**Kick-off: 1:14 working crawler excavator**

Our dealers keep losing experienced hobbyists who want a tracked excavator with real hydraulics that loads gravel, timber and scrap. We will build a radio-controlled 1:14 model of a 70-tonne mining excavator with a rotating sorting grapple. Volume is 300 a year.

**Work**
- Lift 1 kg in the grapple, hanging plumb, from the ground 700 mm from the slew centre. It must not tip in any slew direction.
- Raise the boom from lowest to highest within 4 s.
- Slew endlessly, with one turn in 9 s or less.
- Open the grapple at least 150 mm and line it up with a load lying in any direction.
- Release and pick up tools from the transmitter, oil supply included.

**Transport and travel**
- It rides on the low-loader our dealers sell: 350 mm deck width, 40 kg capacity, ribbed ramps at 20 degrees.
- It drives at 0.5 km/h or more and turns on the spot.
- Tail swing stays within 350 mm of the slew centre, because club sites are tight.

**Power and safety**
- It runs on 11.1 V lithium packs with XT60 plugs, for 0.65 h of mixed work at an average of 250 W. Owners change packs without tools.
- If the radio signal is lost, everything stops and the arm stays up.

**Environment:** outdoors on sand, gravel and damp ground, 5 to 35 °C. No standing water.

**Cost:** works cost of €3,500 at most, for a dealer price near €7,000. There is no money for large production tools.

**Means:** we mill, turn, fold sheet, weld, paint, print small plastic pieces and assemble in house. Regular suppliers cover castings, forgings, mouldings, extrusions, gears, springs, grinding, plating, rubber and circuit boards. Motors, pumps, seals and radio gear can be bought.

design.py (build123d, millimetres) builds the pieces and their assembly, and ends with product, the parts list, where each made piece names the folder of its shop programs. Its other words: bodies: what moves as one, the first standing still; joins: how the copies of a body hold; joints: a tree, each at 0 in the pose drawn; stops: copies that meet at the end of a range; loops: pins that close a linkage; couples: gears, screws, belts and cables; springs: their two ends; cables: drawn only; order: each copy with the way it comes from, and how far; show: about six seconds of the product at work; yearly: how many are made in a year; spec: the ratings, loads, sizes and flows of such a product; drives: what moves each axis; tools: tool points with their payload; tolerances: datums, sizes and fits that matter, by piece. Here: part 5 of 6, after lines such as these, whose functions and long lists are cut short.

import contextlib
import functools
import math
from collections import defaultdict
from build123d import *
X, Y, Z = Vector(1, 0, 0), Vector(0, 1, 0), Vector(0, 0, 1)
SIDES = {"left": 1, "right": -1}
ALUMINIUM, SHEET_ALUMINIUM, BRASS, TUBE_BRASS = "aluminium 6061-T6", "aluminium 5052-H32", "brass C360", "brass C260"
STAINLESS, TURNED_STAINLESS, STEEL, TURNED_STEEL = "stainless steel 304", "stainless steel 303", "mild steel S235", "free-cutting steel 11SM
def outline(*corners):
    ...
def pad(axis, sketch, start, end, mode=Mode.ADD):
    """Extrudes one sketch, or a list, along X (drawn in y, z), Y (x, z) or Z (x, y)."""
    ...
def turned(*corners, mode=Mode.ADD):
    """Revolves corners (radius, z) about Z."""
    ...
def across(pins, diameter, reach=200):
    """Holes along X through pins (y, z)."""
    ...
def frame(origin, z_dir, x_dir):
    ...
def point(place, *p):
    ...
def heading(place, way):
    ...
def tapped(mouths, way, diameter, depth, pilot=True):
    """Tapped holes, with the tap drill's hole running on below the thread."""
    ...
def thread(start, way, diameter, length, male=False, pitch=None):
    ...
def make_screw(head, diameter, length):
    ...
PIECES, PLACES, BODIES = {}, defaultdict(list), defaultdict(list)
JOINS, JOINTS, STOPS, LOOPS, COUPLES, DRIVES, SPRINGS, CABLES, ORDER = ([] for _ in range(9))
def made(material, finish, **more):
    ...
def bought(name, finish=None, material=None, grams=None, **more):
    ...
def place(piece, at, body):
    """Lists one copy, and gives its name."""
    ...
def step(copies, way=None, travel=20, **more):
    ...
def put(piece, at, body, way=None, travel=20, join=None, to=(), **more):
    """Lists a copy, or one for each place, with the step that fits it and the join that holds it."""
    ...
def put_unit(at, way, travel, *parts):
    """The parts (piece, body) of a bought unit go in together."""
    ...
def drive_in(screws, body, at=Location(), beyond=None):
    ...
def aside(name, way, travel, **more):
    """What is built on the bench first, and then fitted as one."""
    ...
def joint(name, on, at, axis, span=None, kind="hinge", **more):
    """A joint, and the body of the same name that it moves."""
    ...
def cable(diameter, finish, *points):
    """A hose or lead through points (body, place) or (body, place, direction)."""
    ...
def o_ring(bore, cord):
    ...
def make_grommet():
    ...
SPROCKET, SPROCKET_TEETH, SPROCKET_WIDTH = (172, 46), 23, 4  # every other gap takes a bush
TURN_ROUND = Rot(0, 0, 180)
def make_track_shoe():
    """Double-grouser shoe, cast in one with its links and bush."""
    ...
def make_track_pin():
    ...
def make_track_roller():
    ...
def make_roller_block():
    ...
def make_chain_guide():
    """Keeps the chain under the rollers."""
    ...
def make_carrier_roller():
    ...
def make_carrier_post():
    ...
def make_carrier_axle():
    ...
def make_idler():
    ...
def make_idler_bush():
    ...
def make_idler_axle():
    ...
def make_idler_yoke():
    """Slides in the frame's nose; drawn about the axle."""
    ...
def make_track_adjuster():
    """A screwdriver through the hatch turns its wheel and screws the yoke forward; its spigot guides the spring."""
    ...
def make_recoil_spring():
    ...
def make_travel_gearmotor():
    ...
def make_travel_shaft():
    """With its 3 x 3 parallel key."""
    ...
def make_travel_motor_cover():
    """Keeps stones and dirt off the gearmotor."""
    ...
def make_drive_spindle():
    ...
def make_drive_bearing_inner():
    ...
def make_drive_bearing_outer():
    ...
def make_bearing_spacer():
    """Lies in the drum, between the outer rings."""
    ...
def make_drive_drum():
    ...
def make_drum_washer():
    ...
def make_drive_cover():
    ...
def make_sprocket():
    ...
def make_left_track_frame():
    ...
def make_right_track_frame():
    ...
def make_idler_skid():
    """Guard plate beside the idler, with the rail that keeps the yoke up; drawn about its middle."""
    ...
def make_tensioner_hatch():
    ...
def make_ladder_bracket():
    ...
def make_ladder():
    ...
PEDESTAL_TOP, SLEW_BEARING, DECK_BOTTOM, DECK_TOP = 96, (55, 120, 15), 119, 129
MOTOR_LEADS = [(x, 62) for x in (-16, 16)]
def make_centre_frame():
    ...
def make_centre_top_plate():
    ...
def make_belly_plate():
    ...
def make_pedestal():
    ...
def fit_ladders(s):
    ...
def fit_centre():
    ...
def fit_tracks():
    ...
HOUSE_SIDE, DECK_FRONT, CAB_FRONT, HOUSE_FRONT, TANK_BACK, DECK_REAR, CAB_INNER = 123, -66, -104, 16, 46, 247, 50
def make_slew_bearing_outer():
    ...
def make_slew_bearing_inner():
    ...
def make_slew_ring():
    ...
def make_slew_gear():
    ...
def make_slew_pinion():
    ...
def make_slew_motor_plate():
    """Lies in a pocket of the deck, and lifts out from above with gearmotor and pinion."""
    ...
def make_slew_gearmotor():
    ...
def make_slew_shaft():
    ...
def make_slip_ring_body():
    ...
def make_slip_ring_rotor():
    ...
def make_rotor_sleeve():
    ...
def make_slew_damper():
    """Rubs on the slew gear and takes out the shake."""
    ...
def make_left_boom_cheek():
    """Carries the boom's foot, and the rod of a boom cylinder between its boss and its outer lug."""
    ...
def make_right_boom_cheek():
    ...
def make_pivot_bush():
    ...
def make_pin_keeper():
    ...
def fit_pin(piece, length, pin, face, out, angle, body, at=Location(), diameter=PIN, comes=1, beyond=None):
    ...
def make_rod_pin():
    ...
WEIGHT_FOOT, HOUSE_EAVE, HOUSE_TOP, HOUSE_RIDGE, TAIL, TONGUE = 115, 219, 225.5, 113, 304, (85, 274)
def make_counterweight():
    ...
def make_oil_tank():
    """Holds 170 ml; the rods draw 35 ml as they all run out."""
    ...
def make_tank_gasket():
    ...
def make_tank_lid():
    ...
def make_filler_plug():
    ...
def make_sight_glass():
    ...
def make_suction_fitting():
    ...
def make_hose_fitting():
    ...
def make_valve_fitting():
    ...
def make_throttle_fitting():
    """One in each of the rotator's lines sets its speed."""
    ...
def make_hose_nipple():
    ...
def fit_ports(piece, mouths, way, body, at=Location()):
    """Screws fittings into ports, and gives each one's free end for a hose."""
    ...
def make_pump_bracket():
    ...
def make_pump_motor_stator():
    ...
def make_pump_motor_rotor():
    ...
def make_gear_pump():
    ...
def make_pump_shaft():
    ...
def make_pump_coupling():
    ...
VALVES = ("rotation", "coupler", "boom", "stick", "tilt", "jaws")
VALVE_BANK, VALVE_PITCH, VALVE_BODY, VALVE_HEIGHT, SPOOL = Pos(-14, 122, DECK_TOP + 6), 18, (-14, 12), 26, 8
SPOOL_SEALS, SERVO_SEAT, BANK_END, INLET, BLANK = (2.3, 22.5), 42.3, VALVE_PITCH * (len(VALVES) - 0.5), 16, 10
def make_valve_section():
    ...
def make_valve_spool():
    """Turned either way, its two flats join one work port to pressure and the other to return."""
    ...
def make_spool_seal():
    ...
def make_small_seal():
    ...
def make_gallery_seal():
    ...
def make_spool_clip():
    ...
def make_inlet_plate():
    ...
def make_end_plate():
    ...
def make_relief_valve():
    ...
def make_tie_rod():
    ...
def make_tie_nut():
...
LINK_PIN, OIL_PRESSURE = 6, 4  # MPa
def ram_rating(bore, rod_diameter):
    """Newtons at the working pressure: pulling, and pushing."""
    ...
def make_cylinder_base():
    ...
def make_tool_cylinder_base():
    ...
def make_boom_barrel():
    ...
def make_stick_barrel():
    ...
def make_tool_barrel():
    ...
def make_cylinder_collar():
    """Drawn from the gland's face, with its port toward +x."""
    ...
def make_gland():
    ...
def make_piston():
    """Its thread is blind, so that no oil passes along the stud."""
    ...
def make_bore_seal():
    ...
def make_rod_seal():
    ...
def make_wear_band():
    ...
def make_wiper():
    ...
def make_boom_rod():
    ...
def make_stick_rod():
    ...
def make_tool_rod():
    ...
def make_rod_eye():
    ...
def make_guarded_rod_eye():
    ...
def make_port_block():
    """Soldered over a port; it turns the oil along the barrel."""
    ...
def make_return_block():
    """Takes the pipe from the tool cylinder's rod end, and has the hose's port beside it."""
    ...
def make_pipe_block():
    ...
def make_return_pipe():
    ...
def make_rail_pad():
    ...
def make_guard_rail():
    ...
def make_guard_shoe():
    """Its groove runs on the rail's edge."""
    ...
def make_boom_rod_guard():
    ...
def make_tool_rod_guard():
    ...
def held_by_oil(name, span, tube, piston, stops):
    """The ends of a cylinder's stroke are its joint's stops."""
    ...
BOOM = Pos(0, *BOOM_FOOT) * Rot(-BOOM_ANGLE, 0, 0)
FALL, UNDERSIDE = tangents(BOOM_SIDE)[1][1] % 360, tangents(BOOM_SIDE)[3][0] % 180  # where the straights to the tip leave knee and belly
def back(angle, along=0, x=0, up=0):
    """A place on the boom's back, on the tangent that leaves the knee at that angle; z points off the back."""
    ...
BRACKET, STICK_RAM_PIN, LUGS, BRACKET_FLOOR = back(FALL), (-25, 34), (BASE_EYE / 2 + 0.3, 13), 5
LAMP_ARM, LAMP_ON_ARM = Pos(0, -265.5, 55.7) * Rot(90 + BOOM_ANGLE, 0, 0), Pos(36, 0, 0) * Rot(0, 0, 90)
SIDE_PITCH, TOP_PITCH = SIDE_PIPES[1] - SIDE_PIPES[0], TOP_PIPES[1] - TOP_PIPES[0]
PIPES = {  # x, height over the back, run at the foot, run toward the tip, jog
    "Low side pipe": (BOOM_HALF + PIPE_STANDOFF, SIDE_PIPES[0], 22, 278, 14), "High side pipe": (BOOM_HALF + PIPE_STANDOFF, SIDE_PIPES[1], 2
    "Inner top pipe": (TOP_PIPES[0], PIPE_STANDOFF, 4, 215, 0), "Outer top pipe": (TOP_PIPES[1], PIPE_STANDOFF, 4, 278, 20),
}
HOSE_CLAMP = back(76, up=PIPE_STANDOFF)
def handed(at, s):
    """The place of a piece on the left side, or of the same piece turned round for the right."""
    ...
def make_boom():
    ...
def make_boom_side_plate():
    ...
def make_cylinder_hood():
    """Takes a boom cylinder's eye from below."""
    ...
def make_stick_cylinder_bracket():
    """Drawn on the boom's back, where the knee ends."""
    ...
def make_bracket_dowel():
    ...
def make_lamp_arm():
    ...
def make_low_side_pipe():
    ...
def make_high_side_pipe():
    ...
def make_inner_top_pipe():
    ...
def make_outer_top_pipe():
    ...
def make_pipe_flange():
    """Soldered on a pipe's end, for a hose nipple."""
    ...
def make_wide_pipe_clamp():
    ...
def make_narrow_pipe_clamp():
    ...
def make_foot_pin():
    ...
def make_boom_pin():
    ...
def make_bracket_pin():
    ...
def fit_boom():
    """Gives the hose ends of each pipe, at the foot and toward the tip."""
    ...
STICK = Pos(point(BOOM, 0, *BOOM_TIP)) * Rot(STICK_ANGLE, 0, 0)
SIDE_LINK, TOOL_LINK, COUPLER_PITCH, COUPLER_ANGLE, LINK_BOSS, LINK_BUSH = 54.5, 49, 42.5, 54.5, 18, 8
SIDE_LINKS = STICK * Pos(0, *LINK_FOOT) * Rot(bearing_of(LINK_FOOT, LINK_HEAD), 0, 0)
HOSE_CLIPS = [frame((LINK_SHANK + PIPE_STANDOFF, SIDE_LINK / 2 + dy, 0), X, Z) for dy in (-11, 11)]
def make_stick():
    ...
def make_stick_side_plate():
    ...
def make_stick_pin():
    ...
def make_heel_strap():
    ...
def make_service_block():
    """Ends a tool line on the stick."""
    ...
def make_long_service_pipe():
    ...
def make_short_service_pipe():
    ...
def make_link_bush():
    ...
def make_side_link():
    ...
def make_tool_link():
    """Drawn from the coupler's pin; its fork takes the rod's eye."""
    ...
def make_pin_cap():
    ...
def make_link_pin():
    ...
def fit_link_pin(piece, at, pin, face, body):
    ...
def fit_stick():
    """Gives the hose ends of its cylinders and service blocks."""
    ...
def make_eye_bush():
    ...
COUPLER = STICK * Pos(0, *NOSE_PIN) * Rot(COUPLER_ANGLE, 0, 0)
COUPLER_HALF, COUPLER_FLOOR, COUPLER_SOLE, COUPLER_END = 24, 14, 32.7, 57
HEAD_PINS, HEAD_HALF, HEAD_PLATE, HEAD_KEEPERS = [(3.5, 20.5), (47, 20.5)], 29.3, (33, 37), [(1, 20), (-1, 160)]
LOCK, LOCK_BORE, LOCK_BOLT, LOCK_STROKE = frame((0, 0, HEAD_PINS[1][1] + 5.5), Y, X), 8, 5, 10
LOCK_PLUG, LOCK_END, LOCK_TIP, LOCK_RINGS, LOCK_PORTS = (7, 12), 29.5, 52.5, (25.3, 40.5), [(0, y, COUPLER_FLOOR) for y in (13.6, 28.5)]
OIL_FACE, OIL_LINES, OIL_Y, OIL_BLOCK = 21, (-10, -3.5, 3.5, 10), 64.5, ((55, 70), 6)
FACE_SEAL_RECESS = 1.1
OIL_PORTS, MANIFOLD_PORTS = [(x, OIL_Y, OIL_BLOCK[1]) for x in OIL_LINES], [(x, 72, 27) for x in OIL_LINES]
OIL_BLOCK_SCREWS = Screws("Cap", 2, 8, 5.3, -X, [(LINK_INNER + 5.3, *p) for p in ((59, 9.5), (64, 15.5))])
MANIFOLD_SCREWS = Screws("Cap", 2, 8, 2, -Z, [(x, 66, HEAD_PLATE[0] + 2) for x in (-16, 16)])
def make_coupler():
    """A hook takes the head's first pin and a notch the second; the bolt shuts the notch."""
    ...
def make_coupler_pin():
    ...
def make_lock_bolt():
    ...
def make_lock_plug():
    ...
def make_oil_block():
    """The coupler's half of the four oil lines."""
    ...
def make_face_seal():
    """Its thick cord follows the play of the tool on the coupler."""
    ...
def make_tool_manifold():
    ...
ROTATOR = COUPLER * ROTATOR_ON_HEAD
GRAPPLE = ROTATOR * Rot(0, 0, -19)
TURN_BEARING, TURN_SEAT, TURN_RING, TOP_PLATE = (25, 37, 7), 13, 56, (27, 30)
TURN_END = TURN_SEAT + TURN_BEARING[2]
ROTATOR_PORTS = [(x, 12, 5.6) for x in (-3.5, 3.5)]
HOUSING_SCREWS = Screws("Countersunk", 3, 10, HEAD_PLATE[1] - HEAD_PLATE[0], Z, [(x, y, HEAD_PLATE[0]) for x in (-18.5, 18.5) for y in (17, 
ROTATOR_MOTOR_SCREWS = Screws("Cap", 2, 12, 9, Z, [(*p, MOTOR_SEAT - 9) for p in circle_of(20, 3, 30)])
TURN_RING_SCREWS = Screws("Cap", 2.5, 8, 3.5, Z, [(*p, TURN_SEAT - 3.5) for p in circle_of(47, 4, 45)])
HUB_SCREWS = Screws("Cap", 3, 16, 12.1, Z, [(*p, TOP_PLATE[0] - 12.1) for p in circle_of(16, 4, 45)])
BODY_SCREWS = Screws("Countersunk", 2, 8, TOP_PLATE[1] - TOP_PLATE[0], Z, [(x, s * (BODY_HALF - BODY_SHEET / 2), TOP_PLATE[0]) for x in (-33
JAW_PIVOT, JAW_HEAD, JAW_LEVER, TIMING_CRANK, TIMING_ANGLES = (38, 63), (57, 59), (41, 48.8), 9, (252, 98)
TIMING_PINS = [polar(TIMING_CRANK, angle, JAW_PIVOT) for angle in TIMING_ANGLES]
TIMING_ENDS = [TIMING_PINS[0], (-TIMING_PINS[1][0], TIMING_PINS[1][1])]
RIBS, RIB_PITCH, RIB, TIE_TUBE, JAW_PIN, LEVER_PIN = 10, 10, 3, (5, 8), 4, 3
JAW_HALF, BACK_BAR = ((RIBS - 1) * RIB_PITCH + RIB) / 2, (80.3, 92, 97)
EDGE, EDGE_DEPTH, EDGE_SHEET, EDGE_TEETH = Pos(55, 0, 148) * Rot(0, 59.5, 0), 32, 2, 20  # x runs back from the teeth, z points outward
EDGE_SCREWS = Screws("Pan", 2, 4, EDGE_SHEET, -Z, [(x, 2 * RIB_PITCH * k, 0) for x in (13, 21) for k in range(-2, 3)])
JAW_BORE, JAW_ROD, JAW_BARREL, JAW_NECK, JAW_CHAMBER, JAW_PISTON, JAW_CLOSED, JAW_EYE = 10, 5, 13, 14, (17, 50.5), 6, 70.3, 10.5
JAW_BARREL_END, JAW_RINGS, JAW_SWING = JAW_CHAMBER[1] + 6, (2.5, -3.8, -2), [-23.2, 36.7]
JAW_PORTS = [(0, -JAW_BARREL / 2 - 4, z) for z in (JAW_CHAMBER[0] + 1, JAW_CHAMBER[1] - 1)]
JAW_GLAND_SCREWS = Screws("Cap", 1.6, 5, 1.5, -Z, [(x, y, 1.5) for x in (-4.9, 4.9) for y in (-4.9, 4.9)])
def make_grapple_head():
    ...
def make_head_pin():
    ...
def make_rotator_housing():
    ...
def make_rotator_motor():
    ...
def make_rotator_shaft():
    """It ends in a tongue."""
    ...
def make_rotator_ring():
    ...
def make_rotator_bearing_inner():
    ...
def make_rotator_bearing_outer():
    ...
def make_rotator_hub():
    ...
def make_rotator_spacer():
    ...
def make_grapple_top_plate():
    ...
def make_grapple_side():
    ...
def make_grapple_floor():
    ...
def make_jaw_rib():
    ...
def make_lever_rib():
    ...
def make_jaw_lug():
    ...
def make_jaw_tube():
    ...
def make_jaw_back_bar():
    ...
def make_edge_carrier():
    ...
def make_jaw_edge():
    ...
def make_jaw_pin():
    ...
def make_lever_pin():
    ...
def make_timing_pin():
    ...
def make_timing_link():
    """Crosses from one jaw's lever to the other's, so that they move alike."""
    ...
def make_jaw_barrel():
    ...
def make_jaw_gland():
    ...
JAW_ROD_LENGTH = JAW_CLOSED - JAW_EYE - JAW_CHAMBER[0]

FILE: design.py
@made(TURNED_STAINLESS, "polished stainless steel", threads=[thread((0, 0, JAW_ROD_LENGTH + 1), Z, 3, 3.5, True)])
def make_jaw_rod():
    """In one with its piston."""
    r, ring, end = JAW_BORE / 2 - 0.04, JAW_RINGS[0] + 0.5, JAW_ROD_LENGTH
    with BuildPart() as part:
        turned((0, 0), (3.5, 0), (3.5, 1.3), (r, 1.3), (r, ring - 0.7), (4.2, ring - 0.7), (4.2, ring + 0.7), (r, ring + 0.7), (r, JAW_PISTON - 1.3), (3.5, JAW_PISTON - 1.3), (3.5, JAW_PISTON), (JAW_ROD / 2, JAW_PISTON),
               (JAW_ROD / 2, end - 0.3), (JAW_ROD / 2 - 0.3, end), (1.1, end), (1.1, end + 1), (1.5, end + 1), (1.5, end + 4.1), (1.1, end + 4.5), (0, end + 4.5))
    return part.part


@made(BRASS, "brass", threads=[thread((0, 0, -JAW_EYE), Z, 3, 5.5)])
def make_jaw_rod_eye():
    with BuildPart() as eye:
        pad(X, outline((3.3, -JAW_EYE), (3.3, 3.3, 3.25), (-3.3, 3.3, 3.25), (-3.3, -JAW_EYE)), -3.3, 3.3)
        across([(0, 0)], LEVER_PIN + 0.05)
        tapped([(0, 0, -JAW_EYE)], Z, 3, 5.5)
    return eye.part


@bought("ORING 8x1")
def make_jaw_bore_seal():
    return o_ring(8.2, 1)


def fit_coupler():
    """Gives the hose ends of its lock and of its oil block."""
    along = heading(COUPLER, Y)
    with aside("coupler", heading(COUPLER, Z), 40):
        body = put("Coupler", COUPLER, "tilt")
        with aside("lock bolt", -along, 60):
            bolt = put("Lock bolt", COUPLER * LOCK, "lock")
            put("Spool seal", COUPLER * LOCK * Pos(0, 0, LOCK_RINGS[0]), "lock", -along, 6)
            put("Gallery seal", COUPLER * LOCK * Pos(0, 0, LOCK_RINGS[1]), "lock", along, 12)
        plug = put("Lock plug", COUPLER * LOCK, "tilt", -along, 20)
        lock = fit_ports("Hose nipple", LOCK_PORTS, -Z, "tilt", COUPLER)
        put("Oil block", COUPLER, "tilt", along, 20)
        for s in (1, -1):
            drive_in(OIL_BLOCK_SCREWS.on(s), "tilt", COUPLER)
        lines = fit_ports("Hose nipple", OIL_PORTS, -Z, "tilt", COUPLER)
        put("Face seal", [COUPLER * Pos(x, OIL_Y, OIL_FACE - FACE_SEAL_RECESS / 2) for x in OIL_LINES], "tilt", heading(COUPLER, Z), 5)
    for y in (0, COUPLER_PITCH):
        fit_link_pin("Coupler pin", COUPLER, (y, 0), COUPLER_HALF, "tilt")
    joint("lock", "tilt", (COUPLER * LOCK).position, along, [-LOCK_STROKE, 0], "slide")
    STOPS.extend([{"joint": "lock", "at": -LOCK_STROKE, "between": [bolt, plug]}, {"joint": "lock", "at": 0, "between": [bolt, body]}])
    DRIVES.append({"joint": "lock", "by": [body, bolt], **ram_rating(LOCK_BORE, LOCK_BOLT), "speed": 20})
    return {"lock": lock, "oil block": lines}


def fit_jaw(body, at):
    """Ribs and lugs are strung on the tube and welded in a jig."""
    out = heading(at, Y)
    tube = put("Jaw tube", at * frame((JAW_HEAD[0], -JAW_HALF, JAW_HEAD[1]), Y, X), body)
    ribs, lugs = [], []
    for k in range(RIBS // 2):
        for s in (1, -1):
            ribs.append(put("Lever rib" if k < 2 else "Jaw rib", at * Pos(0, s * (k + 0.5) * RIB_PITCH, 0), body, out * s, JAW_HALF, "weld", tube))
            if k == 2:
                lugs.append(put("Jaw lug", at * Pos(0, s * ((k + 0.5) * RIB_PITCH + RIB), 0), body, out * s, JAW_HALF, "weld", ribs[-1]))
    put("Jaw back bar", at, body, heading(at, X), 6, "weld", ribs)
    put("Edge carrier", at * EDGE, body, heading(at * EDGE, Z), 6, "weld", ribs)
    put("Jaw edge", at * EDGE, body, heading(at * EDGE, Z), 6)
    drive_in(EDGE_SCREWS, body, at * EDGE)
    return ribs[:4], lugs


def fit_jaw_cylinder():
    way, base = heading(GRAPPLE, X), point(GRAPPLE, -JAW_LEVER[0], 0, JAW_LEVER[1])
    at, out = frame(base, way, heading(GRAPPLE, -Y)), 2 * JAW_LEVER[0] - JAW_CLOSED
    ram, head = at * Pos(0, 0, JAW_CHAMBER[0] + out), at * Pos(0, 0, JAW_BARREL_END)
    tube = put("Jaw barrel", at, "jaw barrel")
    ends = fit_ports("Hose nipple", JAW_PORTS, -Y, "jaw barrel", at)
    with aside("jaw ram", way, 40):
        piston = put("Jaw rod", ram, "jaw rod")
        put("Jaw bore seal", ram * Pos(0, 0, JAW_RINGS[0] + 0.5), "jaw rod", -way, 6)
    with aside("jaw gland", way, 30):
        gland = put("Jaw gland", head, "jaw barrel")
        put("Jaw bore seal", head * Pos(0, 0, JAW_RINGS[1]), "jaw barrel", -way, 5)
        put("Small seal", head * Pos(0, 0, JAW_RINGS[2]), "jaw barrel", way, 6)
    drive_in(JAW_GLAND_SCREWS, "jaw barrel", head)
    put("Jaw rod eye", at * Pos(0, 0, 2 * JAW_LEVER[0]), "jaw rod", way, 8)
    span = [round(-out, 2), round(JAW_CHAMBER[1] - JAW_CHAMBER[0] - JAW_PISTON - out, 2)]
    joint("jaw barrel", "second jaw", base, heading(GRAPPLE, Y))
    joint("jaw rod", "jaw barrel", base, way, span, "slide")
    STOPS.extend({"joint": "jaw rod", "at": end, "between": [piston, stop]} for end, stop in zip(span, (tube, gland)))
    LOOPS.append({"between": ["jaw rod", "jaws"], "at": tuple(point(GRAPPLE, JAW_LEVER[0], 0, JAW_LEVER[1])), "axis": tuple(heading(GRAPPLE, Y))})
    DRIVES.append({"joint": "jaw rod", "by": [tube, piston], **ram_rating(JAW_BORE, JAW_ROD), "speed": 20})
    held_by_oil("jaws", JAW_SWING, tube, piston, (tube, gland))
    return ends


def fit_grapple():
    """Gives the hose ends of its manifold, rotator and jaw cylinder."""
    ends, up, side = {}, heading(GRAPPLE, -Z), heading(GRAPPLE, Y)
    jaws = {"jaws": GRAPPLE, "second jaw": GRAPPLE * TURN_ROUND}
    pin_at = lambda at, p, length: at * frame((p[0], -length / 2, p[1]), Y, X)
    for body, at in jaws.items():
        joint(body, "rotation", point(at, JAW_PIVOT[0], 0, JAW_PIVOT[1]), heading(at, -Y))
    with aside("grapple", heading(COUPLER, Z), 40):
        floor = put("Grapple floor", GRAPPLE, "rotation")
        for at in jaws.values():
            put("Grapple side", at, "rotation", heading(at, Y), 5, "weld", floor)
        with aside("jaw set", up, 110):
            with aside("jaw cylinder", up, 20):
                ends["jaw ports"] = fit_jaw_cylinder()
            put("Timing link", GRAPPLE, "timing link", side, 10)
            lugs = {}
            for (body, at), timing in zip(jaws.items(), TIMING_PINS):
                with aside(body, heading(at, X), 30):
                    levers, lugs[body] = fit_jaw(body, at)
                put("Lever pin", pin_at(at, JAW_LEVER, 32), body, side, 65, "press", levers)
                put("Timing pin", Pos(side * RIB_PITCH) * pin_at(at, timing, 12), body, side, 45, "press", levers[body != "jaws"::2])
        for body, at in jaws.items():
            put("Jaw pin", pin_at(at, JAW_PIVOT, 60), body, side, 62, "press", lugs[body])
        put("Grapple top plate", GRAPPLE, "rotation", up, 10)
        drive_in(BODY_SCREWS, "rotation", GRAPPLE)
        put("Rotator spacer", GRAPPLE * Pos(0, 0, TURN_END), "rotation", up, 10)
        with aside("rotator bearing", up, 15):
            ring = put("Rotator ring", ROTATOR, "tilt")
            inner, outer = put_unit(ROTATOR * Pos(0, 0, TURN_SEAT), up, 10, ("Rotator bearing inner", "rotation"), ("Rotator bearing outer", "tilt"))
            put("Rotator hub", GRAPPLE, "rotation", up, 18, "press", inner)
        JOINS.append([outer, ring, "press"])
        drive_in(HUB_SCREWS, "rotation", GRAPPLE)
        put("Rotator housing", ROTATOR, "tilt", up, 10)
        drive_in(TURN_RING_SCREWS, "tilt", ROTATOR)
        step(motor := [place("Rotator motor", ROTATOR, "tilt"), place("Rotator shaft", GRAPPLE, "rotation")], up, 25)
        drive_in(ROTATOR_MOTOR_SCREWS, "tilt", ROTATOR)
        ends["rotation"] = fit_ports("Hose nipple", ROTATOR_PORTS, Y, "tilt", ROTATOR)
        with aside("grapple head", heading(COUPLER, -Z), 20):
            put("Grapple head", COUPLER, "tilt")
            put("Tool manifold", COUPLER, "tilt", heading(COUPLER, Y), 20)
            drive_in(MANIFOLD_SCREWS, "tilt", COUPLER)
            ends["manifold"] = fit_ports("Hose nipple", MANIFOLD_PORTS, Y, "tilt", COUPLER)
        drive_in(HOUSING_SCREWS, "tilt", COUPLER)
    for pin, (s, angle) in zip(HEAD_PINS, HEAD_KEEPERS):
        fit_pin("Head pin", 2 * HEAD_HALF, pin, s * HEAD_HALF, s, angle, "tilt", COUPLER, LINK_PIN)
    joint("rotation", "tilt", ROTATOR.position, -up, [-180, 180])  # as far as the jaw cylinder's hoses follow
    joint("timing link", "jaws", point(GRAPPLE, TIMING_ENDS[0][0], 10, TIMING_ENDS[0][1]), side)
    LOOPS.append({"between": ["timing link", "second jaw"], "at": tuple(point(GRAPPLE, TIMING_ENDS[1][0], 10, TIMING_ENDS[1][1])), "axis": tuple(side)})
    DRIVES.append({"joint": "rotation", "by": motor, "rated": 0.25, "peak": 0.3, "speed": 180})
    return ends


# ================================================================ HOSES AND LEADS

HOSE, SUPPLY_HOSE, SUCTION_HOSE = 3, 4, 6  # high-pressure nylon
SLOT_LANES = [(x, z) for z in (177, 185) for x in (29, 33.5, 38)]  # through the front wall's two slots


def via(body, at, *points):
    return [(body, point(at, *p)) for p in points]


def indoors(*points):
    return via("slew", Location(), *points)


def hose(start, middle, end, diameter=HOSE):
    """From one fitting's free end to another's."""
    cable(diameter, "black plastic", start, *middle, (*end[:2], -end[2]))


def lead(diameter, colour, *points):
    cable(diameter, f"{colour} plastic", *points)


def mouth(fitting):
    return tuple(fitting[1] - fitting[2])


def through_wall(port, s, lane):
    """From a valve's port forward over the deck, and out through the front wall."""
    x, z = SLOT_LANES[lane]
    return indoors((port[1].X, port[1].Y - 11, 151 + lane), (s * (x + 2), 73, z - 6), (s * x, 44, z), (s * x, HOUSE_FRONT + 3, z))


def foot_loop(s, lane):
    """The slack that the boom takes up as it goes down."""
    x = s * (27.5 + 3.5 * lane)
    return indoors((x, 7, 170 + lane), (x, -1, 149), (x, -17, 144), (x, -28, 160), (x, -22, 190), (x, 2 + lane, 232), (x * 0.9, 10 + lane, 258))


def lay_supply(ends):
    hose(ends["tank out"], [], ends["pump in"], SUCTION_HOSE)
    for start, middle, end in (
        ("pump out", [(-79, 59, 176), (-79, 71, 199), (-74, 108, 197), (-58, 138, 172), (-59, 131, 150)], "pressure"),
        ("return", [(-62, 108, 147), (-63, 103, 185), (-93, 171, 210), (-107, 196, 209)], "cooler in"), ("cooler out", [(-108, 230, 206), (-78, 190, 212), (-54, 130, 200), (-54, 118, 174)], "filter in"),
        ("filter out", [(-55, 55, 182), (-61, 64, 198), (-68, 87, 182), (-68, 76, 163)], "tank in"), ("gauge", [(116, 132, 149), (107, 150, 178), (78, 161, 182), (75, 165, 167)], "gauge in"),
    ):
        hose(ends[start], indoors(*middle), ends[end], SUPPLY_HOSE)


def lay_arm_hoses(ends):
    tool = lambda *points: via("tilt", COUPLER, *points)
    stick = lambda s, *points: via("stick", STICK, *[(s * x, y, z) for x, y, z in points])
    for k, (side, s) in enumerate(SIDES.items()):
        tool_lines = ends["jaws valve" if s > 0 else "rotation valve"]
        feeds = [tool_lines[0], tool_lines[1], ends["coupler valve"][k], ends["tilt valve"][k]]
        for lane, (pipe, port) in enumerate(zip(PIPES, feeds)):
            hose(port, through_wall(port, s, lane) + foot_loop(s, lane), ends[side, pipe][0])
        # stick cylinder
        port, x = ends["stick valve"][k], s * TOP_PITCH / 2
        over = [("boom", point(BOOM * HOSE_CLAMP, x, 0, 0), heading(BOOM * HOSE_CLAMP, -Y)), *via("boom", BOOM * BRACKET, (x, 24, 34), (x, -22, 55))]
        ahead = [(0, -54, 66), (0, -69, 64), (0, -72, 57), (0, -67, 49)] if s > 0 else [(0, -90, 54), (0, -170, 55)]
        hose(port, through_wall(port, s, 4) + foot_loop(s, 4)[:-1] + via("boom", BOOM * back(50, up=8), (x, 0, 0)) + over + via("boom", BOOM * BRACKET, *ahead), ends["stick"][k])
        # boom cylinders
        port = ends["boom valve"][k]
        hose(port, through_wall(port, s, 5) + indoors((s * 32, 4, 180), (s * 9, -4, 160), (s * 7, -16, 137)), ends["splitter in"][1 - k])
        for line, climb in enumerate(([(33, 4, 296), (33, -32, 328), (35, -56, 364)], [(31, 18, 300), (32, -2, 326), (33, -31, 342), (35, -56, 326)])):
            outlet = ends["splitter out"][2 * line + k]
            rise = [(4 + 5 * line, -30, 166), (5 + 5 * line, -16, 205), (17 + 3 * line, 12, 256)]
            hose(outlet, indoors(*[(s * x, y, z) for x, y, z in rise]) + via("boom", Location(), *[(s * x, y, z) for x, y, z in climb]), ends[f"{side} boom"][line])
        # from the boom's tip to the tool cylinder, the coupler's lock and the service blocks
        hose(ends[side, "Outer top pipe"][1], stick(s, (26, 15, -18), (30, 0, 1), (28, -28, 9), (24, -53, 28), (20, -44, 51)), ends["tilt"][1 - k])
        beside = 3.3 * (s > 0)  # both of the lock's hoses run down the stick's right side
        over = via("boom", BOOM * back(FALL), *([(10, -240, 5), (-2, -247, 8), (-23, -256, 13), (-33, -274, 15)] if s > 0 else [(-11, -268, 13)]), (-31, -300 - beside, 20 - beside))
        slack = [(40, 34 - beside, -8), (42, 30 - beside, 22 - beside), (42, -4, 32 - beside)]  # taken up as the tool curls in
        down = [*slack, (32, -58 - beside, 28 - beside), (19 + beside, -90 - beside, 41 - beside), (10 + beside, -120, 32), (9 + beside, -170, 26), (4 + beside, -197, 22.5)]
        hose(ends[side, "Inner top pipe"][1], over + stick(-1, *down, *([(3, -212, 22.5)] if s > 0 else [(2, -210, 19), (1, -221, 13.5)])), ends["lock"][1 - k])
        for line, (pipe, service) in enumerate((("Low side pipe", "Long service pipe"), ("High side pipe", "Short service pipe"))):
            shift = 3.2 * line
            hose(ends[side, pipe][1], stick(s, (30 + shift, 7 + shift, -11), (36 + shift, -13, 7), (33 + shift, -52, -6 - shift), (23, -84, -20 - 3 * shift)), ends[side, service][0])
            link = SIDE_LINKS * Rot(0, 180 * (s < 0), 0)
            clips = [("side links", point(link * at, s * (line - 0.5) * TOP_PITCH, 0, 0), heading(SIDE_LINKS, Y)) for at in HOSE_CLIPS]
            loop = stick(s, (24, -178 - shift, -12 - shift), (33, -195 - shift, -6), (35, -195 - shift, 10 + shift))
            arch = stick(s, (34, -156, 42 - shift), (29, -136 + shift, 52), (21, -128 + shift, 70 + 12 * (s < 0)), (15, -146, 86 + shift + 18 * (s < 0)), (13 - 2 * shift, -172, 84 + 8 * (s < 0)))
            inlet = (3 - line) if s > 0 else line
            bow = tool((OIL_LINES[inlet], OIL_Y + 18, -10), (OIL_LINES[inlet], OIL_Y + 5, -9))
            hose(ends[side, service][1], loop + clips + arch + bow, ends["oil block"][inlet])
    hose(ends["manifold"][0], tool((-18, 109, 28), (-21, 109, 48), (-19, 89, 51)), ends["rotation"][0])
    hose(ends["manifold"][1], tool((-5, 100, 24), (4, 108, 33), (13, 83, 44)), ends["rotation"][1])
    for line in (0, 1):
        shift = 3.2 * line
        loop = tool((11 + shift, 99, 23), (24, 103 - shift, 8), (40, 73, 3 + shift), (48, 24, 5 + shift), (48, -14 + shift, 20), (38, -31 + shift, 45))
        inside = via("rotation", GRAPPLE, (shift, -62, 42), (2 * shift - 3, -22, 50), (-9 + 7 * line, -18, 67), (-20 + 25 * line, -6 - line, 74))
        hose(ends["manifold"][2 + line], loop + inside, ends["jaw ports"][line])

# Rails: the 3S pack gives 11.1 V, 23 A on average and 28 A at most, through its XT60 plug and the 30 A fuse to the power board.
#   The latching button on the roof switches the board's FETs, and so stops every drive; the receivers' failsafe centres valves and motors.
#   11.1 V: pump controller (60 A) > pump motor; three 20 A controllers > slew motor, and through the slip ring to both travel motors;
#           behind a 1.1 A resettable fuse, the fan, and the sound and light module > speaker, four work lamps, beacon, cab display; the gauge's sender reports to the display.
#   6 V, 8 A, from the regulator: two receivers > six valve servos and the four controllers' signal leads.
# There are no brakes, check valves or encoders: the valves hold the arm only while they are centred, and little more than gearbox drag holds tracks and slew. Brakes and check valves must come before release.
def lay_leads():
    outlet = lambda k: tuple(point(BOARD, *BOARD_OUTLETS[k], 8))
    top = lambda at, height, dx=0, dy=0: tuple(point(at, dx, dy, height))
    lead(4, "black", *indoors(top(BATTERY * BATTERY_SOCKET, 12, -3.6), (45, 174, 217), (66, 156, 218), (90, 112, 196), (88, 96, 172), tuple(point(BOARD, *BOARD_OUTLETS[0], 8) + Y * 3.6)))
    lead(4, "red", *indoors(top(BATTERY * BATTERY_SOCKET, 12, 3.6), (53, 184, 217), (70, 200, 214), (86, 206, 180), (86, 204.5, 150), (97, 205, 138), top(MAIN_FUSE, 9, 6, 0)))
    lead(4, "red", *indoors(top(MAIN_FUSE, 9, -6, 0), (99, 180, 138), (91, 164, 139), (88, 153, 168), (91, 149, 196), (96, 104, 188), (91, 86, 170), tuple(point(BOARD, *BOARD_OUTLETS[0], 8) - Y * 3.6)))
    for k, (at, height, way) in enumerate(((PUMP_CONTROLLER, 30, 22), (CONTROLLERS["left track"], 24, 0), (CONTROLLERS["right track"], 24, 0), (CONTROLLERS["slew"], 24, 0), (REGULATOR, 20, 14)), 1):
        x, y, _ = outlet(k)
        lead(4 if k == 1 else 3, "red", *indoors(outlet(k), (x, y + 8, 166), (x, 103, 192), (x + 6, 142, 200 + 2 * k), (top(at, 0, way)[0], at.position.Y - 2, 186), top(at, height - 1, way)))
    lead(5, "black", *indoors(top(PUMP_CONTROLLER, 29, -22), (-22, 157, 176), (-46, 150, 186), (-66, 143, 176), (-69, 143, 170)))
    lead(3.5, "black", *indoors(top(CONTROLLERS["slew"], 23, 0, -10), (92, 206, 196), (60, 150, 216), (14, 90, 215), (4, 58, 214), (0, 50, 205)))
    for (side, s), (x, z) in zip(SIDES.items(), MOTOR_LEADS[::-1]):
        at = CONTROLLERS[f"{side} track"]
        lead(3.5, "black", *indoors(top(at, 23, 0, 10), (72, at.position.Y + 6, 198), (44 + 2 * s, 150, 211), (15 * s, 96, 208), (16.3 * s, 56, 191), (16.3 * s, 26, 187), (15 * s, 16, 181), (4 * s, 3, 160), (2 * s, 0, DECK_TOP + 2)))
        lead(3.5, "black", *via("chassis", Location(), (2 * s, 0, 93), (2 * s, 0, 74), (8 * s, 18, 63), (x, 48, z), (x, 74, z), (x, 130, 52), (11 * s, 162, 47), (20 * s, *SPROCKET), (31 * s, *SPROCKET)))
    radio = lambda k, dx: top(RECEIVERS[k], 13, dx)
    lead(1.8, "red", *indoors(top(REGULATOR, 19, -14), (46, 156, 190), (44, 120, 214), (40, 62, 218), radio(0, -14)))
    lead(1.8, "red", *indoors(radio(0, 15), (65, 44, 217), radio(1, -15)))
    for k, span in enumerate(LIDS[0]):
        x, y = sum(span) / 2, sum(LIDS[1]) / 2 - 20
        lead(1.1, "grey", *indoors(top(RECEIVERS[k], 14, -4, 9), (x - 8, y + 2, 218), (x - 8, y, HOUSE_TOP - 1), (x - 7, y, HOUSE_TOP + 2), (x + 2, y + 2, HOUSE_TOP + 3), (x + 14, y + 22, HOUSE_TOP + 2)))  # aerial, out through the lid
    for k in range(len(VALVES)):
        servo = point(VALVE_BANK, k * VALVE_PITCH, 10, SERVO_SEAT + 18.4)
        lead(1.6, "orange", *indoors(tuple(servo), (servo.X, 122, 206), (36 + 3 * k, 84, 216), (36 + 3 * k, 54, 217), radio(0, 3 * k - 10)))
    for k, (at, height) in enumerate(((PUMP_CONTROLLER, 30), *((at, 24) for at in CONTROLLERS.values()))):
        lead(1.6, "orange", *indoors(top(at, height - 1, 3, 3), (at.position.X + 3, at.position.Y, 194), (78 + 3 * k, 130, 213), (78 + 3 * k, 58, 218), radio(1, 3 * k - 7)))
    sound = lambda dx: top(SOUND_MODULE, 13, dx)
    lead(1.6, "orange", *indoors(radio(1, 12), (94, 62, 217), sound(24)))
    lead(2, "red", *indoors(outlet(6), (48, 58, 176), (48, 62, 200), (47, 70, 215), sound(-20)))
    lead(1.6, "black", *indoors(outlet(7), (34, 70, 180), (4, 92, 190), (-26, 99, 193), top(POWER_BUTTON, -24), top(POWER_BUTTON, -18)))
    lead(1.6, "red", *indoors(outlet(8), (30, 92, 184), (-30, 112, 199), (-66, 166, 200), (-78, 194, 196), (-92, 204, 182), top(COOLER, 44, 22, -18)))
    lead(1.6, "black", *indoors(sound(-24), (24, 76, 216), (-24, 70, 196), top(SPEAKER, 32)))
    lead(1.4, "black", *indoors(top(MANOMETER, 43.5), (106, 160, 196), (100, 110, 215), sound(20)))
    down = lambda dx: [sound(dx), (66 + dx, 68, 216), (66 + dx, 62, 196), (76, 34, 166), (80, 24, 141), (CAB_LEADS[0], HOUSE_FRONT, CAB_LEADS[1])]
    lead(1.4, "black", *indoors(*down(4), (80, -10, 138.5), (64, -70, 136), (*DISPLAY_LEAD, 141), (*DISPLAY_LEAD, 149), (62.5, -86, 152)))
    lead(1.2, "black", *indoors(*down(8), (70, 15.5, 160), (56.5, 15.5, 226), (56.5, 11, 268), (56.5, 5, 276), (*BEACON[:2], 279)))
    for at, s, front in zip(DECK_LAMPS, (1, -1), ([(60, -105.5, 124), (48.5, -104.5, 126), (48.5, -62, 131)], [(-124, -70.5, 122), (-120, -70, 117), (-100, -69.5, 117), (-56, -69.5, 122), (-49, -69, 130), (-48.3, -58, 131)])):
        out = [sound(-8 * s), (50, 62, 216), (44, 62, 192), *[(32, 75, 187), (-24, 72, 187)] * (s < 0), (30 * s, 34, 190), (39.5 * s, 18, 186), (47.5 * s, 8, 170), (48.3 * s, -10, 133)]
        lead(1.2, "black", *indoors(*out, *front[::-1], tuple(point(at, -LAMP[0] / 2, 0, 2.5))))
        lamp = handed(BOOM * handed(LAMP_ARM, s) * LAMP_ON_ARM, s)
        climb = [back(angle, 0, s * 22.5, -17).position for angle in (46, 56, 68, 84, 98)] + [Vector(s * 28, -208, 97), Vector(s * 28.5, -236, 97), Vector(s * 30, -256, 70), Vector(s * 36, -250, 50)]
        lead(1.2, "black", *indoors(*out[:-3], (24 * s, 18, 187)), *foot_loop(s, -1), *via("boom", BOOM, *map(tuple, climb)), ("boom", point(lamp, -LAMP[0] / 2, 0, 2.5)))


fit_centre()
FITTINGS = fit_upper_works()
fit_tracks()
FITTINGS |= fit_boom() | fit_stick() | fit_coupler() | fit_grapple()
fit_roof()
fit_trim()
for way in SIDES.values():
    fit_ladders(way)
lay_supply(FITTINGS)
lay_arm_hoses(FITTINGS)
lay_leads()

if __name__ == "__main__":
    assembly = Compound(children=[
        PLACES["Centre frame"][0] * make_centre_frame(),  # Centre frame-1
        PLACES["Centre top plate"][0] * make_centre_top_plate(),  # Centre top plate-1
        PLACES["Pedestal"][0] * make_pedestal(),  # Pedestal-1
        PLACES["Rotor sleeve"][0] * make_rotor_sleeve(),  # Rotor sleeve-1
        PLACES["Deck"][0] * make_deck(),  # Deck-1
        PLACES["Slew gearmotor"][0] * make_slew_gearmotor(),  # Slew gearmotor-1
        PLACES["Slew shaft"][0] * make_slew_shaft(),  # Slew shaft-1
        PLACES["Slew motor plate"][0] * make_slew_motor_plate(),  # Slew motor plate-1
        PLACES["Slew pinion"][0] * make_slew_pinion(),  # Slew pinion-1
        PLACES["Left boom cheek"][0] * make_left_boom_cheek(),  # Left boom cheek-1
        *[at * make_pivot_bush() for at in PLACES["Pivot bush"]],  # Pivot bush
        PLACES["Right boom cheek"][0] * make_right_boom_cheek(),  # Right boom cheek-1
        PLACES["Front wall"][0] * make_front_wall(),  # Front wall-1
        *[at * make_clinch_nut() for at in PLACES["Clinch nut"]],  # Clinch nut
        *[at * make_grommet() for at in PLACES["Grommet"]],  # Grommet
        *[at * make_hose_slot_trim() for at in PLACES["Hose slot trim"]],  # Hose slot trim
        PLACES["Step wall"][0] * make_step_wall(),  # Step wall-1
        PLACES["Inlet plate"][0] * make_inlet_plate(),  # Inlet plate-1
        *[at * make_gallery_seal() for at in PLACES["Gallery seal"]],  # Gallery seal
        *[at * make_valve_section() for at in PLACES["Valve section"]],  # Valve section
        *[at * make_valve_spool() for at in PLACES["Valve spool"]],  # Valve spool
        *[at * make_spool_seal() for at in PLACES["Spool seal"]],  # Spool seal
        *[at * make_small_seal() for at in PLACES["Small seal"]],  # Small seal
        *[at * make_spool_clip() for at in PLACES["Spool clip"]],  # Spool clip
        *[at * make_throttle_fitting() for at in PLACES["Throttle fitting"]],  # Throttle fitting
        *[at * make_valve_fitting() for at in PLACES["Valve fitting"]],  # Valve fitting
        PLACES["End plate"][0] * make_end_plate(),  # End plate-1
        *[at * make_tie_rod() for at in PLACES["Tie rod"]],  # Tie rod
        *[at * make_tie_nut() for at in PLACES["Tie nut"]],  # Tie nut
        *[at * make_hose_fitting() for at in PLACES["Hose fitting"]],  # Hose fitting
        PLACES["Relief valve"][0] * make_relief_valve(),  # Relief valve-1
        PLACES["Servo frame"][0] * make_servo_frame(),  # Servo frame-1
        *[at * make_servo_case() for at in PLACES["Servo case"]],  # Servo case
        *[at * make_servo_output() for at in PLACES["Servo output"]],  # Servo output
        PLACES["Oil tank"][0] * make_oil_tank(),  # Oil tank-1
        PLACES["Sight glass"][0] * make_sight_glass(),  # Sight glass-1
        PLACES["Tank gasket"][0] * make_tank_gasket(),  # Tank gasket-1
        PLACES["Tank lid"][0] * make_tank_lid(),  # Tank lid-1
        PLACES["Filler plug"][0] * make_filler_plug(),  # Filler plug-1
        *[at * make_suction_fitting() for at in PLACES["Suction fitting"]],  # Suction fitting
        PLACES["Pump bracket"][0] * make_pump_bracket(),  # Pump bracket-1
        PLACES["Pump motor stator"][0] * make_pump_motor_stator(),  # Pump motor stator-1
        PLACES["Pump motor rotor"][0] * make_pump_motor_rotor(),  # Pump motor rotor-1
        PLACES["Pump coupling"][0] * make_pump_coupling(),  # Pump coupling-1
        PLACES["Gear pump"][0] * make_gear_pump(),  # Gear pump-1
        PLACES["Pump shaft"][0] * make_pump_shaft(),  # Pump shaft-1
        PLACES["Oil cooler"][0] * make_oil_cooler(),  # Oil cooler-1
        PLACES["Cooler fan"][0] * make_cooler_fan(),  # Cooler fan-1
        PLACES["Boom splitter"][0] * make_boom_splitter(),  # Boom splitter-1
        *[at * make_hose_nipple() for at in PLACES["Hose nipple"]],  # Hose nipple
        PLACES["Oil filter"][0] * make_oil_filter(),  # Oil filter-1
        PLACES["Pressure gauge"][0] * make_pressure_gauge(),  # Pressure gauge-1
        PLACES["Battery tray"][0] * make_battery_tray(),  # Battery tray-1
        PLACES["Battery pad"][0] * make_battery_pad(),  # Battery pad-1
        *[at * make_board_spacer() for at in PLACES["Board spacer"]],  # Board spacer
        PLACES["Power board"][0] * make_power_board(),  # Power board-1
        *[at * make_drive_controller() for at in PLACES["Drive controller"]],  # Drive controller
        PLACES["Pump controller"][0] * make_pump_controller(),  # Pump controller-1
        PLACES["Servo regulator"][0] * make_servo_regulator(),  # Servo regulator-1
        PLACES["Speaker"][0] * make_speaker(),  # Speaker-1
        PLACES["Main fuse"][0] * make_main_fuse(),  # Main fuse-1
        *[at * make_shelf_post() for at in PLACES["Shelf post"]],  # Shelf post
        PLACES["Radio shelf"][0] * make_radio_shelf(),  # Radio shelf-1
        PLACES["Shelf trim"][0] * make_shelf_trim(),  # Shelf trim-1
        *[at * make_receiver() for at in PLACES["Receiver"]],  # Receiver
        PLACES["Sound module"][0] * make_sound_module(),  # Sound module-1
        PLACES["Left wall"][0] * make_left_wall(),  # Left wall-1
        PLACES["Right wall"][0] * make_right_wall(),  # Right wall-1
        PLACES["Counterweight"][0] * make_counterweight(),  # Counterweight-1
        *[at * make_door_post() for at in PLACES["Door post"]],  # Door post
        PLACES["Long service door"][0] * make_long_service_door(),  # Long service door-1
        *[at * make_door_latch() for at in PLACES["Door latch"]],  # Door latch
        *[at * make_piano_hinge_post_leaf() for at in PLACES["Piano hinge post leaf"]],  # Piano hinge post leaf
        *[at * make_piano_hinge_door_leaf() for at in PLACES["Piano hinge door leaf"]],  # Piano hinge door leaf
        PLACES["Short service door"][0] * make_short_service_door(),  # Short service door-1
        PLACES["Cab base"][0] * make_cab_base(),  # Cab base-1
        PLACES["Cab right half"][0] * make_cab_right_half(),  # Cab right half-1
        PLACES["Side glass"][0] * make_side_glass(),  # Side glass-1
        PLACES["Windscreen"][0] * make_windscreen(),  # Windscreen-1
        PLACES["Rear glass"][0] * make_rear_glass(),  # Rear glass-1
        PLACES["Consoles"][0] * make_consoles(),  # Consoles-1
        PLACES["Seat"][0] * make_seat(),  # Seat-1
        PLACES["Cab display"][0] * make_cab_display(),  # Cab display-1
        PLACES["Cab left half"][0] * make_cab_left_half(),  # Cab left half-1
        PLACES["Quarter glass"][0] * make_quarter_glass(),  # Quarter glass-1
        PLACES["Roof guard"][0] * make_roof_guard(),  # Roof guard-1
        PLACES["Beacon"][0] * make_beacon(),  # Beacon-1
        *[at * make_guard_rod() for at in PLACES["Guard rod"]],  # Guard rod
        PLACES["Right guard rib"][0] * make_right_guard_rib(),  # Right guard rib-1
        *[at * make_short_guard_rib() for at in PLACES["Short guard rib"]],  # Short guard rib
        *[at * make_tall_guard_rib() for at in PLACES["Tall guard rib"]],  # Tall guard rib
        PLACES["Left guard rib"][0] * make_left_guard_rib(),  # Left guard rib-1
        PLACES["Cab door"][0] * make_cab_door(),  # Cab door-1
        PLACES["Door glass"][0] * make_door_glass(),  # Door glass-1
        PLACES["Door lining"][0] * make_door_lining(),  # Door lining-1
        PLACES["Door lock"][0] * make_door_lock(),  # Door lock-1
        *[at * make_cab_hinge_post_leaf() for at in PLACES["Cab hinge post leaf"]],  # Cab hinge post leaf
        *[at * make_cab_hinge_door_leaf() for at in PLACES["Cab hinge door leaf"]],  # Cab hinge door leaf
        PLACES["Mirror arm"][0] * make_mirror_arm(),  # Mirror arm-1
        *[at * make_mirror() for at in PLACES["Mirror"]],  # Mirror
        PLACES["Slew ring"][0] * make_slew_ring(),  # Slew ring-1
        PLACES["Slew bearing outer"][0] * make_slew_bearing_outer(),  # Slew bearing outer-1
        PLACES["Slew bearing inner"][0] * make_slew_bearing_inner(),  # Slew bearing inner-1
        PLACES["Slew gear"][0] * make_slew_gear(),  # Slew gear-1
        PLACES["Slip ring body"][0] * make_slip_ring_body(),  # Slip ring body-1
        PLACES["Slip ring rotor"][0] * make_slip_ring_rotor(),  # Slip ring rotor-1
        PLACES["Slew damper"][0] * make_slew_damper(),  # Slew damper-1
        PLACES["Belly plate"][0] * make_belly_plate(),  # Belly plate-1
        PLACES["Left track frame"][0] * make_left_track_frame(),  # Left track frame-1
        *[at * make_idler_yoke() for at in PLACES["Idler yoke"]],  # Idler yoke
        *[at * make_idler() for at in PLACES["Idler"]],  # Idler
        *[at * make_idler_bush() for at in PLACES["Idler bush"]],  # Idler bush
        *[at * make_idler_axle() for at in PLACES["Idler axle"]],  # Idler axle
        *[at * make_track_adjuster() for at in PLACES["Track adjuster"]],  # Track adjuster
        *[at * make_recoil_spring() for at in PLACES["Recoil spring"]],  # Recoil spring
        *[at * make_track_roller() for at in PLACES["Track roller"]],  # Track roller
        *[at * make_roller_block() for at in PLACES["Roller block"]],  # Roller block
        *[at * make_chain_guide() for at in PLACES["Chain guide"]],  # Chain guide
        *[at * make_idler_skid() for at in PLACES["Idler skid"]],  # Idler skid
        *[at * make_carrier_post() for at in PLACES["Carrier post"]],  # Carrier post
        *[at * make_carrier_roller() for at in PLACES["Carrier roller"]],  # Carrier roller
        *[at * make_carrier_axle() for at in PLACES["Carrier axle"]],  # Carrier axle
        *[at * make_drive_spindle() for at in PLACES["Drive spindle"]],  # Drive spindle
        *[at * make_travel_gearmotor() for at in PLACES["Travel gearmotor"]],  # Travel gearmotor
        *[at * make_travel_shaft() for at in PLACES["Travel shaft"]],  # Travel shaft
        *[at * make_travel_motor_cover() for at in PLACES["Travel motor cover"]],  # Travel motor cover
        *[at * make_drive_bearing_inner() for at in PLACES["Drive bearing inner"]],  # Drive bearing inner
        *[at * make_drive_bearing_outer() for at in PLACES["Drive bearing outer"]],  # Drive bearing outer
        *[at * make_bearing_spacer() for at in PLACES["Bearing spacer"]],  # Bearing spacer
        *[at * make_drive_drum() for at in PLACES["Drive drum"]],  # Drive drum
        *[at * make_sprocket() for at in PLACES["Sprocket"]],  # Sprocket
        *[at * make_drum_washer() for at in PLACES["Drum washer"]],  # Drum washer
        *[at * make_drive_cover() for at in PLACES["Drive cover"]],  # Drive cover
        *[at * make_tensioner_hatch() for at in PLACES["Tensioner hatch"]],  # Tensioner hatch
        *[at * make_track_shoe() for at in PLACES["Track shoe"]],  # Track shoe
        *[at * make_track_pin() for at in PLACES["Track pin"]],  # Track pin
        PLACES["Right track frame"][0] * make_right_track_frame(),  # Right track frame-1
        PLACES["Boom"][0] * make_boom(),  # Boom-1
        *[at * make_cylinder_hood() for at in PLACES["Cylinder hood"]],  # Cylinder hood
        PLACES["Boom side plate"][0] * make_boom_side_plate(),  # Boom side plate-1
        PLACES["Bracket dowel"][0] * make_bracket_dowel(),  # Bracket dowel-1
        PLACES["Stick cylinder bracket"][0] * make_stick_cylinder_bracket(),  # Stick cylinder bracket-1
        *[at * make_wide_pipe_clamp() for at in PLACES["Wide pipe clamp"]],  # Wide pipe clamp
        *[at * make_narrow_pipe_clamp() for at in PLACES["Narrow pipe clamp"]],  # Narrow pipe clamp
        *[at * make_low_side_pipe() for at in PLACES["Low side pipe"]],  # Low side pipe
        *[at * make_pipe_flange() for at in PLACES["Pipe flange"]],  # Pipe flange
        *[at * make_high_side_pipe() for at in PLACES["High side pipe"]],  # High side pipe
        *[at * make_inner_top_pipe() for at in PLACES["Inner top pipe"]],  # Inner top pipe
        *[at * make_outer_top_pipe() for at in PLACES["Outer top pipe"]],  # Outer top pipe
        *[at * make_lamp_arm() for at in PLACES["Lamp arm"]],  # Lamp arm
        *[at * make_lamp_housing() for at in PLACES["Lamp housing"]],  # Lamp housing
        *[at * make_lamp_led() for at in PLACES["Lamp led"]],  # Lamp led
        *[at * make_lamp_cage() for at in PLACES["Lamp cage"]],  # Lamp cage
        PLACES["Foot pin"][0] * make_foot_pin(),  # Foot pin-1
        *[at * make_pin_keeper() for at in PLACES["Pin keeper"]],  # Pin keeper
        *[at * make_cylinder_base() for at in PLACES["Cylinder base"]],  # Cylinder base
        *[at * make_boom_barrel() for at in PLACES["Boom barrel"]],  # Boom barrel
        *[at * make_port_block() for at in PLACES["Port block"]],  # Port block
        *[at * make_cylinder_collar() for at in PLACES["Cylinder collar"]],  # Cylinder collar
        *[at * make_rail_pad() for at in PLACES["Rail pad"]],  # Rail pad
        *[at * make_boom_rod() for at in PLACES["Boom rod"]],  # Boom rod
        *[at * make_piston() for at in PLACES["Piston"]],  # Piston
        *[at * make_bore_seal() for at in PLACES["Bore seal"]],  # Bore seal
        *[at * make_wear_band() for at in PLACES["Wear band"]],  # Wear band
        *[at * make_gland() for at in PLACES["Gland"]],  # Gland
        *[at * make_rod_seal() for at in PLACES["Rod seal"]],  # Rod seal
        *[at * make_wiper() for at in PLACES["Wiper"]],  # Wiper
        *[at * make_guarded_rod_eye() for at in PLACES["Guarded rod eye"]],  # Guarded rod eye
        *[at * make_guard_rail() for at in PLACES["Guard rail"]],  # Guard rail
        *[at * make_guard_shoe() for at in PLACES["Guard shoe"]],  # Guard shoe
        *[at * make_boom_rod_guard() for at in PLACES["Boom rod guard"]],  # Boom rod guard
        *[at * make_boom_pin() for at in PLACES["Boom pin"]],  # Boom pin
        *[at * make_rod_pin() for at in PLACES["Rod pin"]],  # Rod pin
        PLACES["Stick"][0] * make_stick(),  # Stick-1
        PLACES["Stick side plate"][0] * make_stick_side_plate(),  # Stick side plate-1
        *[at * make_link_bush() for at in PLACES["Link bush"]],  # Link bush
        PLACES["Heel strap"][0] * make_heel_strap(),  # Heel strap-1
        *[at * make_long_service_pipe() for at in PLACES["Long service pipe"]],  # Long service pipe
        *[at * make_service_block() for at in PLACES["Service block"]],  # Service block
        *[at * make_short_service_pipe() for at in PLACES["Short service pipe"]],  # Short service pipe
        PLACES["Stick barrel"][0] * make_stick_barrel(),  # Stick barrel-1
        PLACES["Stick rod"][0] * make_stick_rod(),  # Stick rod-1
        PLACES["Rod eye"][0] * make_rod_eye(),  # Rod eye-1
        PLACES["Bracket pin"][0] * make_bracket_pin(),  # Bracket pin-1
        *[at * make_stick_pin() for at in PLACES["Stick pin"]],  # Stick pin
        PLACES["Tool cylinder base"][0] * make_tool_cylinder_base(),  # Tool cylinder base-1
        PLACES["Tool barrel"][0] * make_tool_barrel(),  # Tool barrel-1
        PLACES["Return pipe"][0] * make_return_pipe(),  # Return pipe-1
        PLACES["Return block"][0] * make_return_block(),  # Return block-1
        PLACES["Pipe block"][0] * make_pipe_block(),  # Pipe block-1
        PLACES["Tool rod"][0] * make_tool_rod(),  # Tool rod-1
        PLACES["Tool rod guard"][0] * make_tool_rod_guard(),  # Tool rod guard-1
        PLACES["Eye bush"][0] * make_eye_bush(),  # Eye bush-1
        PLACES["Tool link"][0] * make_tool_link(),  # Tool link-1
        *[at * make_side_link() for at in PLACES["Side link"]],  # Side link
        *[at * make_link_pin() for at in PLACES["Link pin"]],  # Link pin
        *[at * make_pin_cap() for at in PLACES["Pin cap"]],  # Pin cap
        PLACES["Coupler"][0] * make_coupler(),  # Coupler-1
        PLACES["Lock bolt"][0] * make_lock_bolt(),  # Lock bolt-1
        PLACES["Lock plug"][0] * make_lock_plug(),  # Lock plug-1
        PLACES["Oil block"][0] * make_oil_block(),  # Oil block-1
        *[at * make_face_seal() for at in PLACES["Face seal"]],  # Face seal
        *[at * make_coupler_pin() for at in PLACES["Coupler pin"]],  # Coupler pin
        PLACES["Grapple floor"][0] * make_grapple_floor(),  # Grapple floor-1
        *[at * make_grapple_side() for at in PLACES["Grapple side"]],  # Grapple side
        PLACES["Jaw barrel"][0] * make_jaw_barrel(),  # Jaw barrel-1
        PLACES["Jaw rod"][0] * make_jaw_rod(),  # Jaw rod-1
        *[at * make_jaw_bore_seal() for at in PLACES["Jaw bore seal"]],  # Jaw bore seal
        PLACES["Jaw gland"][0] * make_jaw_gland(),  # Jaw gland-1
        PLACES["Jaw rod eye"][0] * make_jaw_rod_eye(),  # Jaw rod eye-1
        PLACES["Timing link"][0] * make_timing_link(),  # Timing link-1
        *[at * make_jaw_tube() for at in PLACES["Jaw tube"]],  # Jaw tube
        *[at * make_lever_rib() for at in PLACES["Lever rib"]],  # Lever rib
        *[at * make_jaw_rib() for at in PLACES["Jaw rib"]],  # Jaw rib
        *[at * make_jaw_lug() for at in PLACES["Jaw lug"]],  # Jaw lug
        *[at * make_jaw_back_bar() for at in PLACES["Jaw back bar"]],  # Jaw back bar
        *[at * make_edge_carrier() for at in PLACES["Edge carrier"]],  # Edge carrier
        *[at * make_jaw_edge() for at in PLACES["Jaw edge"]],  # Jaw edge
        *[at * make_lever_pin() for at in PLACES["Lever pin"]],  # Lever pin
        *[at * make_timing_pin() for at in PLACES["Timing pin"]],  # Timing pin
        *[at * make_jaw_pin() for at in PLACES["Jaw pin"]],  # Jaw pin
        PLACES["Grapple top plate"][0] * make_grapple_top_plate(),  # Grapple top plate-1
        PLACES["Rotator spacer"][0] * make_rotator_spacer(),  # Rotator spacer-1
        PLACES["Rotator ring"][0] * make_rotator_ring(),  # Rotator ring-1
        PLACES["Rotator bearing inner"][0] * make_rotator_bearing_inner(),  # Rotator bearing inner-1
        PLACES["Rotator bearing outer"][0] * make_rotator_bearing_outer(),  # Rotator bearing outer-1
        PLACES["Rotator hub"][0] * make_rotator_hub(),  # Rotator hub-1
        PLACES["Rotator housing"][0] * make_rotator_housing(),  # Rotator housing-1
        PLACES["Rotator motor"][0] * make_rotator_motor(),  # Rotator motor-1
        PLACES["Rotator shaft"][0] * make_rotator_shaft(),  # Rotator shaft-1
        PLACES["Grapple head"][0] * make_grapple_head(),  # Grapple head-1
        PLACES["Tool manifold"][0] * make_tool_manifold(),  # Tool manifold-1
        *[at * make_head_pin() for at in PLACES["Head pin"]],  # Head pin
        PLACES["House roof"][0] * make_house_roof(),  # House roof-1
        *[at * make_hood_magnet() for at in PLACES["Hood magnet"]],  # Hood magnet
        PLACES["Power button"][0] * make_power_button(),  # Power button-1
        PLACES["Button nut"][0] * make_button_nut(),  # Button nut-1
        PLACES["Long handrail"][0] * make_long_handrail(),  # Long handrail-1
        PLACES["Middle handrail"][0] * make_middle_handrail(),  # Middle handrail-1
        PLACES["Short handrail"][0] * make_short_handrail(),  # Short handrail-1
        PLACES["Air cleaner"][0] * make_air_cleaner(),  # Air cleaner-1
        PLACES["Cleaner bowl"][0] * make_cleaner_bowl(),  # Cleaner bowl-1
        PLACES["Cleaner cap"][0] * make_cleaner_cap(),  # Cleaner cap-1
        *[at * make_radio_lid() for at in PLACES["Radio lid"]],  # Radio lid
        PLACES["Battery"][0] * make_battery(),  # Battery-1
        PLACES["Battery plug"][0] * make_battery_plug(),  # Battery plug-1
        PLACES["Engine hood"][0] * make_engine_hood(),  # Engine hood-1
        PLACES["Toolbox"][0] * make_toolbox(),  # Toolbox-1
        PLACES["Toolbox lid"][0] * make_toolbox_lid(),  # Toolbox lid-1
        PLACES["Railing"][0] * make_railing(),  # Railing-1
        *[at * make_railing_rung() for at in PLACES["Railing rung"]],  # Railing rung
        PLACES["Railing foot"][0] * make_railing_foot(),  # Railing foot-1
        PLACES["Left walkway"][0] * make_left_walkway(),  # Left walkway-1
        PLACES["Right walkway"][0] * make_right_walkway(),  # Right walkway-1
        *[at * make_grab_hoop() for at in PLACES["Grab hoop"]],  # Grab hoop
        PLACES["Mirror post"][0] * make_mirror_post(),  # Mirror post-1
        *[at * make_ladder_bracket() for at in PLACES["Ladder bracket"]],  # Ladder bracket
        *[at * make_ladder() for at in PLACES["Ladder"]],  # Ladder
        *[at * make_screw("Cap", 1.6, 4) for at in PLACES["Cap screw M1.6x4"]],  # Cap screw M1.6x4
        *[at * make_screw("Cap", 1.6, 5) for at in PLACES["Cap screw M1.6x5"]],  # Cap screw M1.6x5
        *[at * make_screw("Cap", 1.6, 6) for at in PLACES["Cap screw M1.6x6"]],  # Cap screw M1.6x6
        *[at * make_screw("Cap", 1.6, 8) for at in PLACES["Cap screw M1.6x8"]],  # Cap screw M1.6x8
        *[at * make_screw("Cap", 1.6, 10) for at in PLACES["Cap screw M1.6x10"]],  # Cap screw M1.6x10
        PLACES["Cap screw M2x3"][0] * make_screw("Cap", 2, 3),  # Cap screw M2x3-1
        *[at * make_screw("Cap", 2, 6) for at in PLACES["Cap screw M2x6"]],  # Cap screw M2x6
        *[at * make_screw("Cap", 2, 8) for at in PLACES["Cap screw M2x8"]],  # Cap screw M2x8
        *[at * make_screw("Cap", 2, 10) for at in PLACES["Cap screw M2x10"]],  # Cap screw M2x10
        *[at * make_screw("Cap", 2, 12) for at in PLACES["Cap screw M2x12"]],  # Cap screw M2x12
        *[at * make_screw("Cap", 2, 16) for at in PLACES["Cap screw M2x16"]],  # Cap screw M2x16
        *[at * make_screw("Cap", 2.5, 8) for at in PLACES["Cap screw M2.5x8"]],  # Cap screw M2.5x8
        *[at * make_screw("Cap", 2.5, 16) for at in PLACES["Cap screw M2.5x16"]],  # Cap screw M2.5x16
        *[at * make_screw("Cap", 2.5, 20) for at in PLACES["Cap screw M2.5x20"]],  # Cap screw M2.5x20
        *[at * make_screw("Cap", 3, 8) for at in PLACES["Cap screw M3x8"]],  # Cap screw M3x8
        *[at * make_screw("Cap", 3, 10) for at in PLACES["Cap screw M3x10"]],  # Cap screw M3x10
        *[at * make_screw("Cap", 3, 12) for at in PLACES["Cap screw M3x12"]],  # Cap screw M3x12
        *[at * make_screw("Cap", 3, 14) for at in PLACES["Cap screw M3x14"]],  # Cap screw M3x14
        *[at * make_screw("Cap", 3, 16) for at in PLACES["Cap screw M3x16"]],  # Cap screw M3x16
        *[at * make_screw("Cap", 3, 22) for at in PLACES["Cap screw M3x22"]],  # Cap screw M3x22
        *[at * make_screw("Cap", 4, 14) for at in PLACES["Cap screw M4x14"]],  # Cap screw M4x14
        *[at * make_screw("Cap", 4, 16) for at in PLACES["Cap screw M4x16"]],  # Cap screw M4x16
        *[at * make_screw("Cap", 4, 40) for at in PLACES["Cap screw M4x40"]],  # Cap screw M4x40
        *[at * make_screw("Cap", 5, 16) for at in PLACES["Cap screw M5x16"]],  # Cap screw M5x16
        *[at * make_screw("Cap", 5, 30) for at in PLACES["Cap screw M5x30"]],  # Cap screw M5x30
        *[at * make_screw("Countersunk", 2, 4) for at in PLACES["Countersunk screw M2x4"]],  # Countersunk screw M2x4
        *[at * make_screw("Countersunk", 2, 6) for at in PLACES["Countersunk screw M2x6"]],  # Countersunk screw M2x6
        *[at * make_screw("Countersunk", 2, 8) for at in PLACES["Countersunk screw M2x8"]],  # Countersunk screw M2x8
        *[at * make_screw("Countersunk", 2, 30) for at in PLACES["Countersunk screw M2x30"]],  # Countersunk screw M2x30
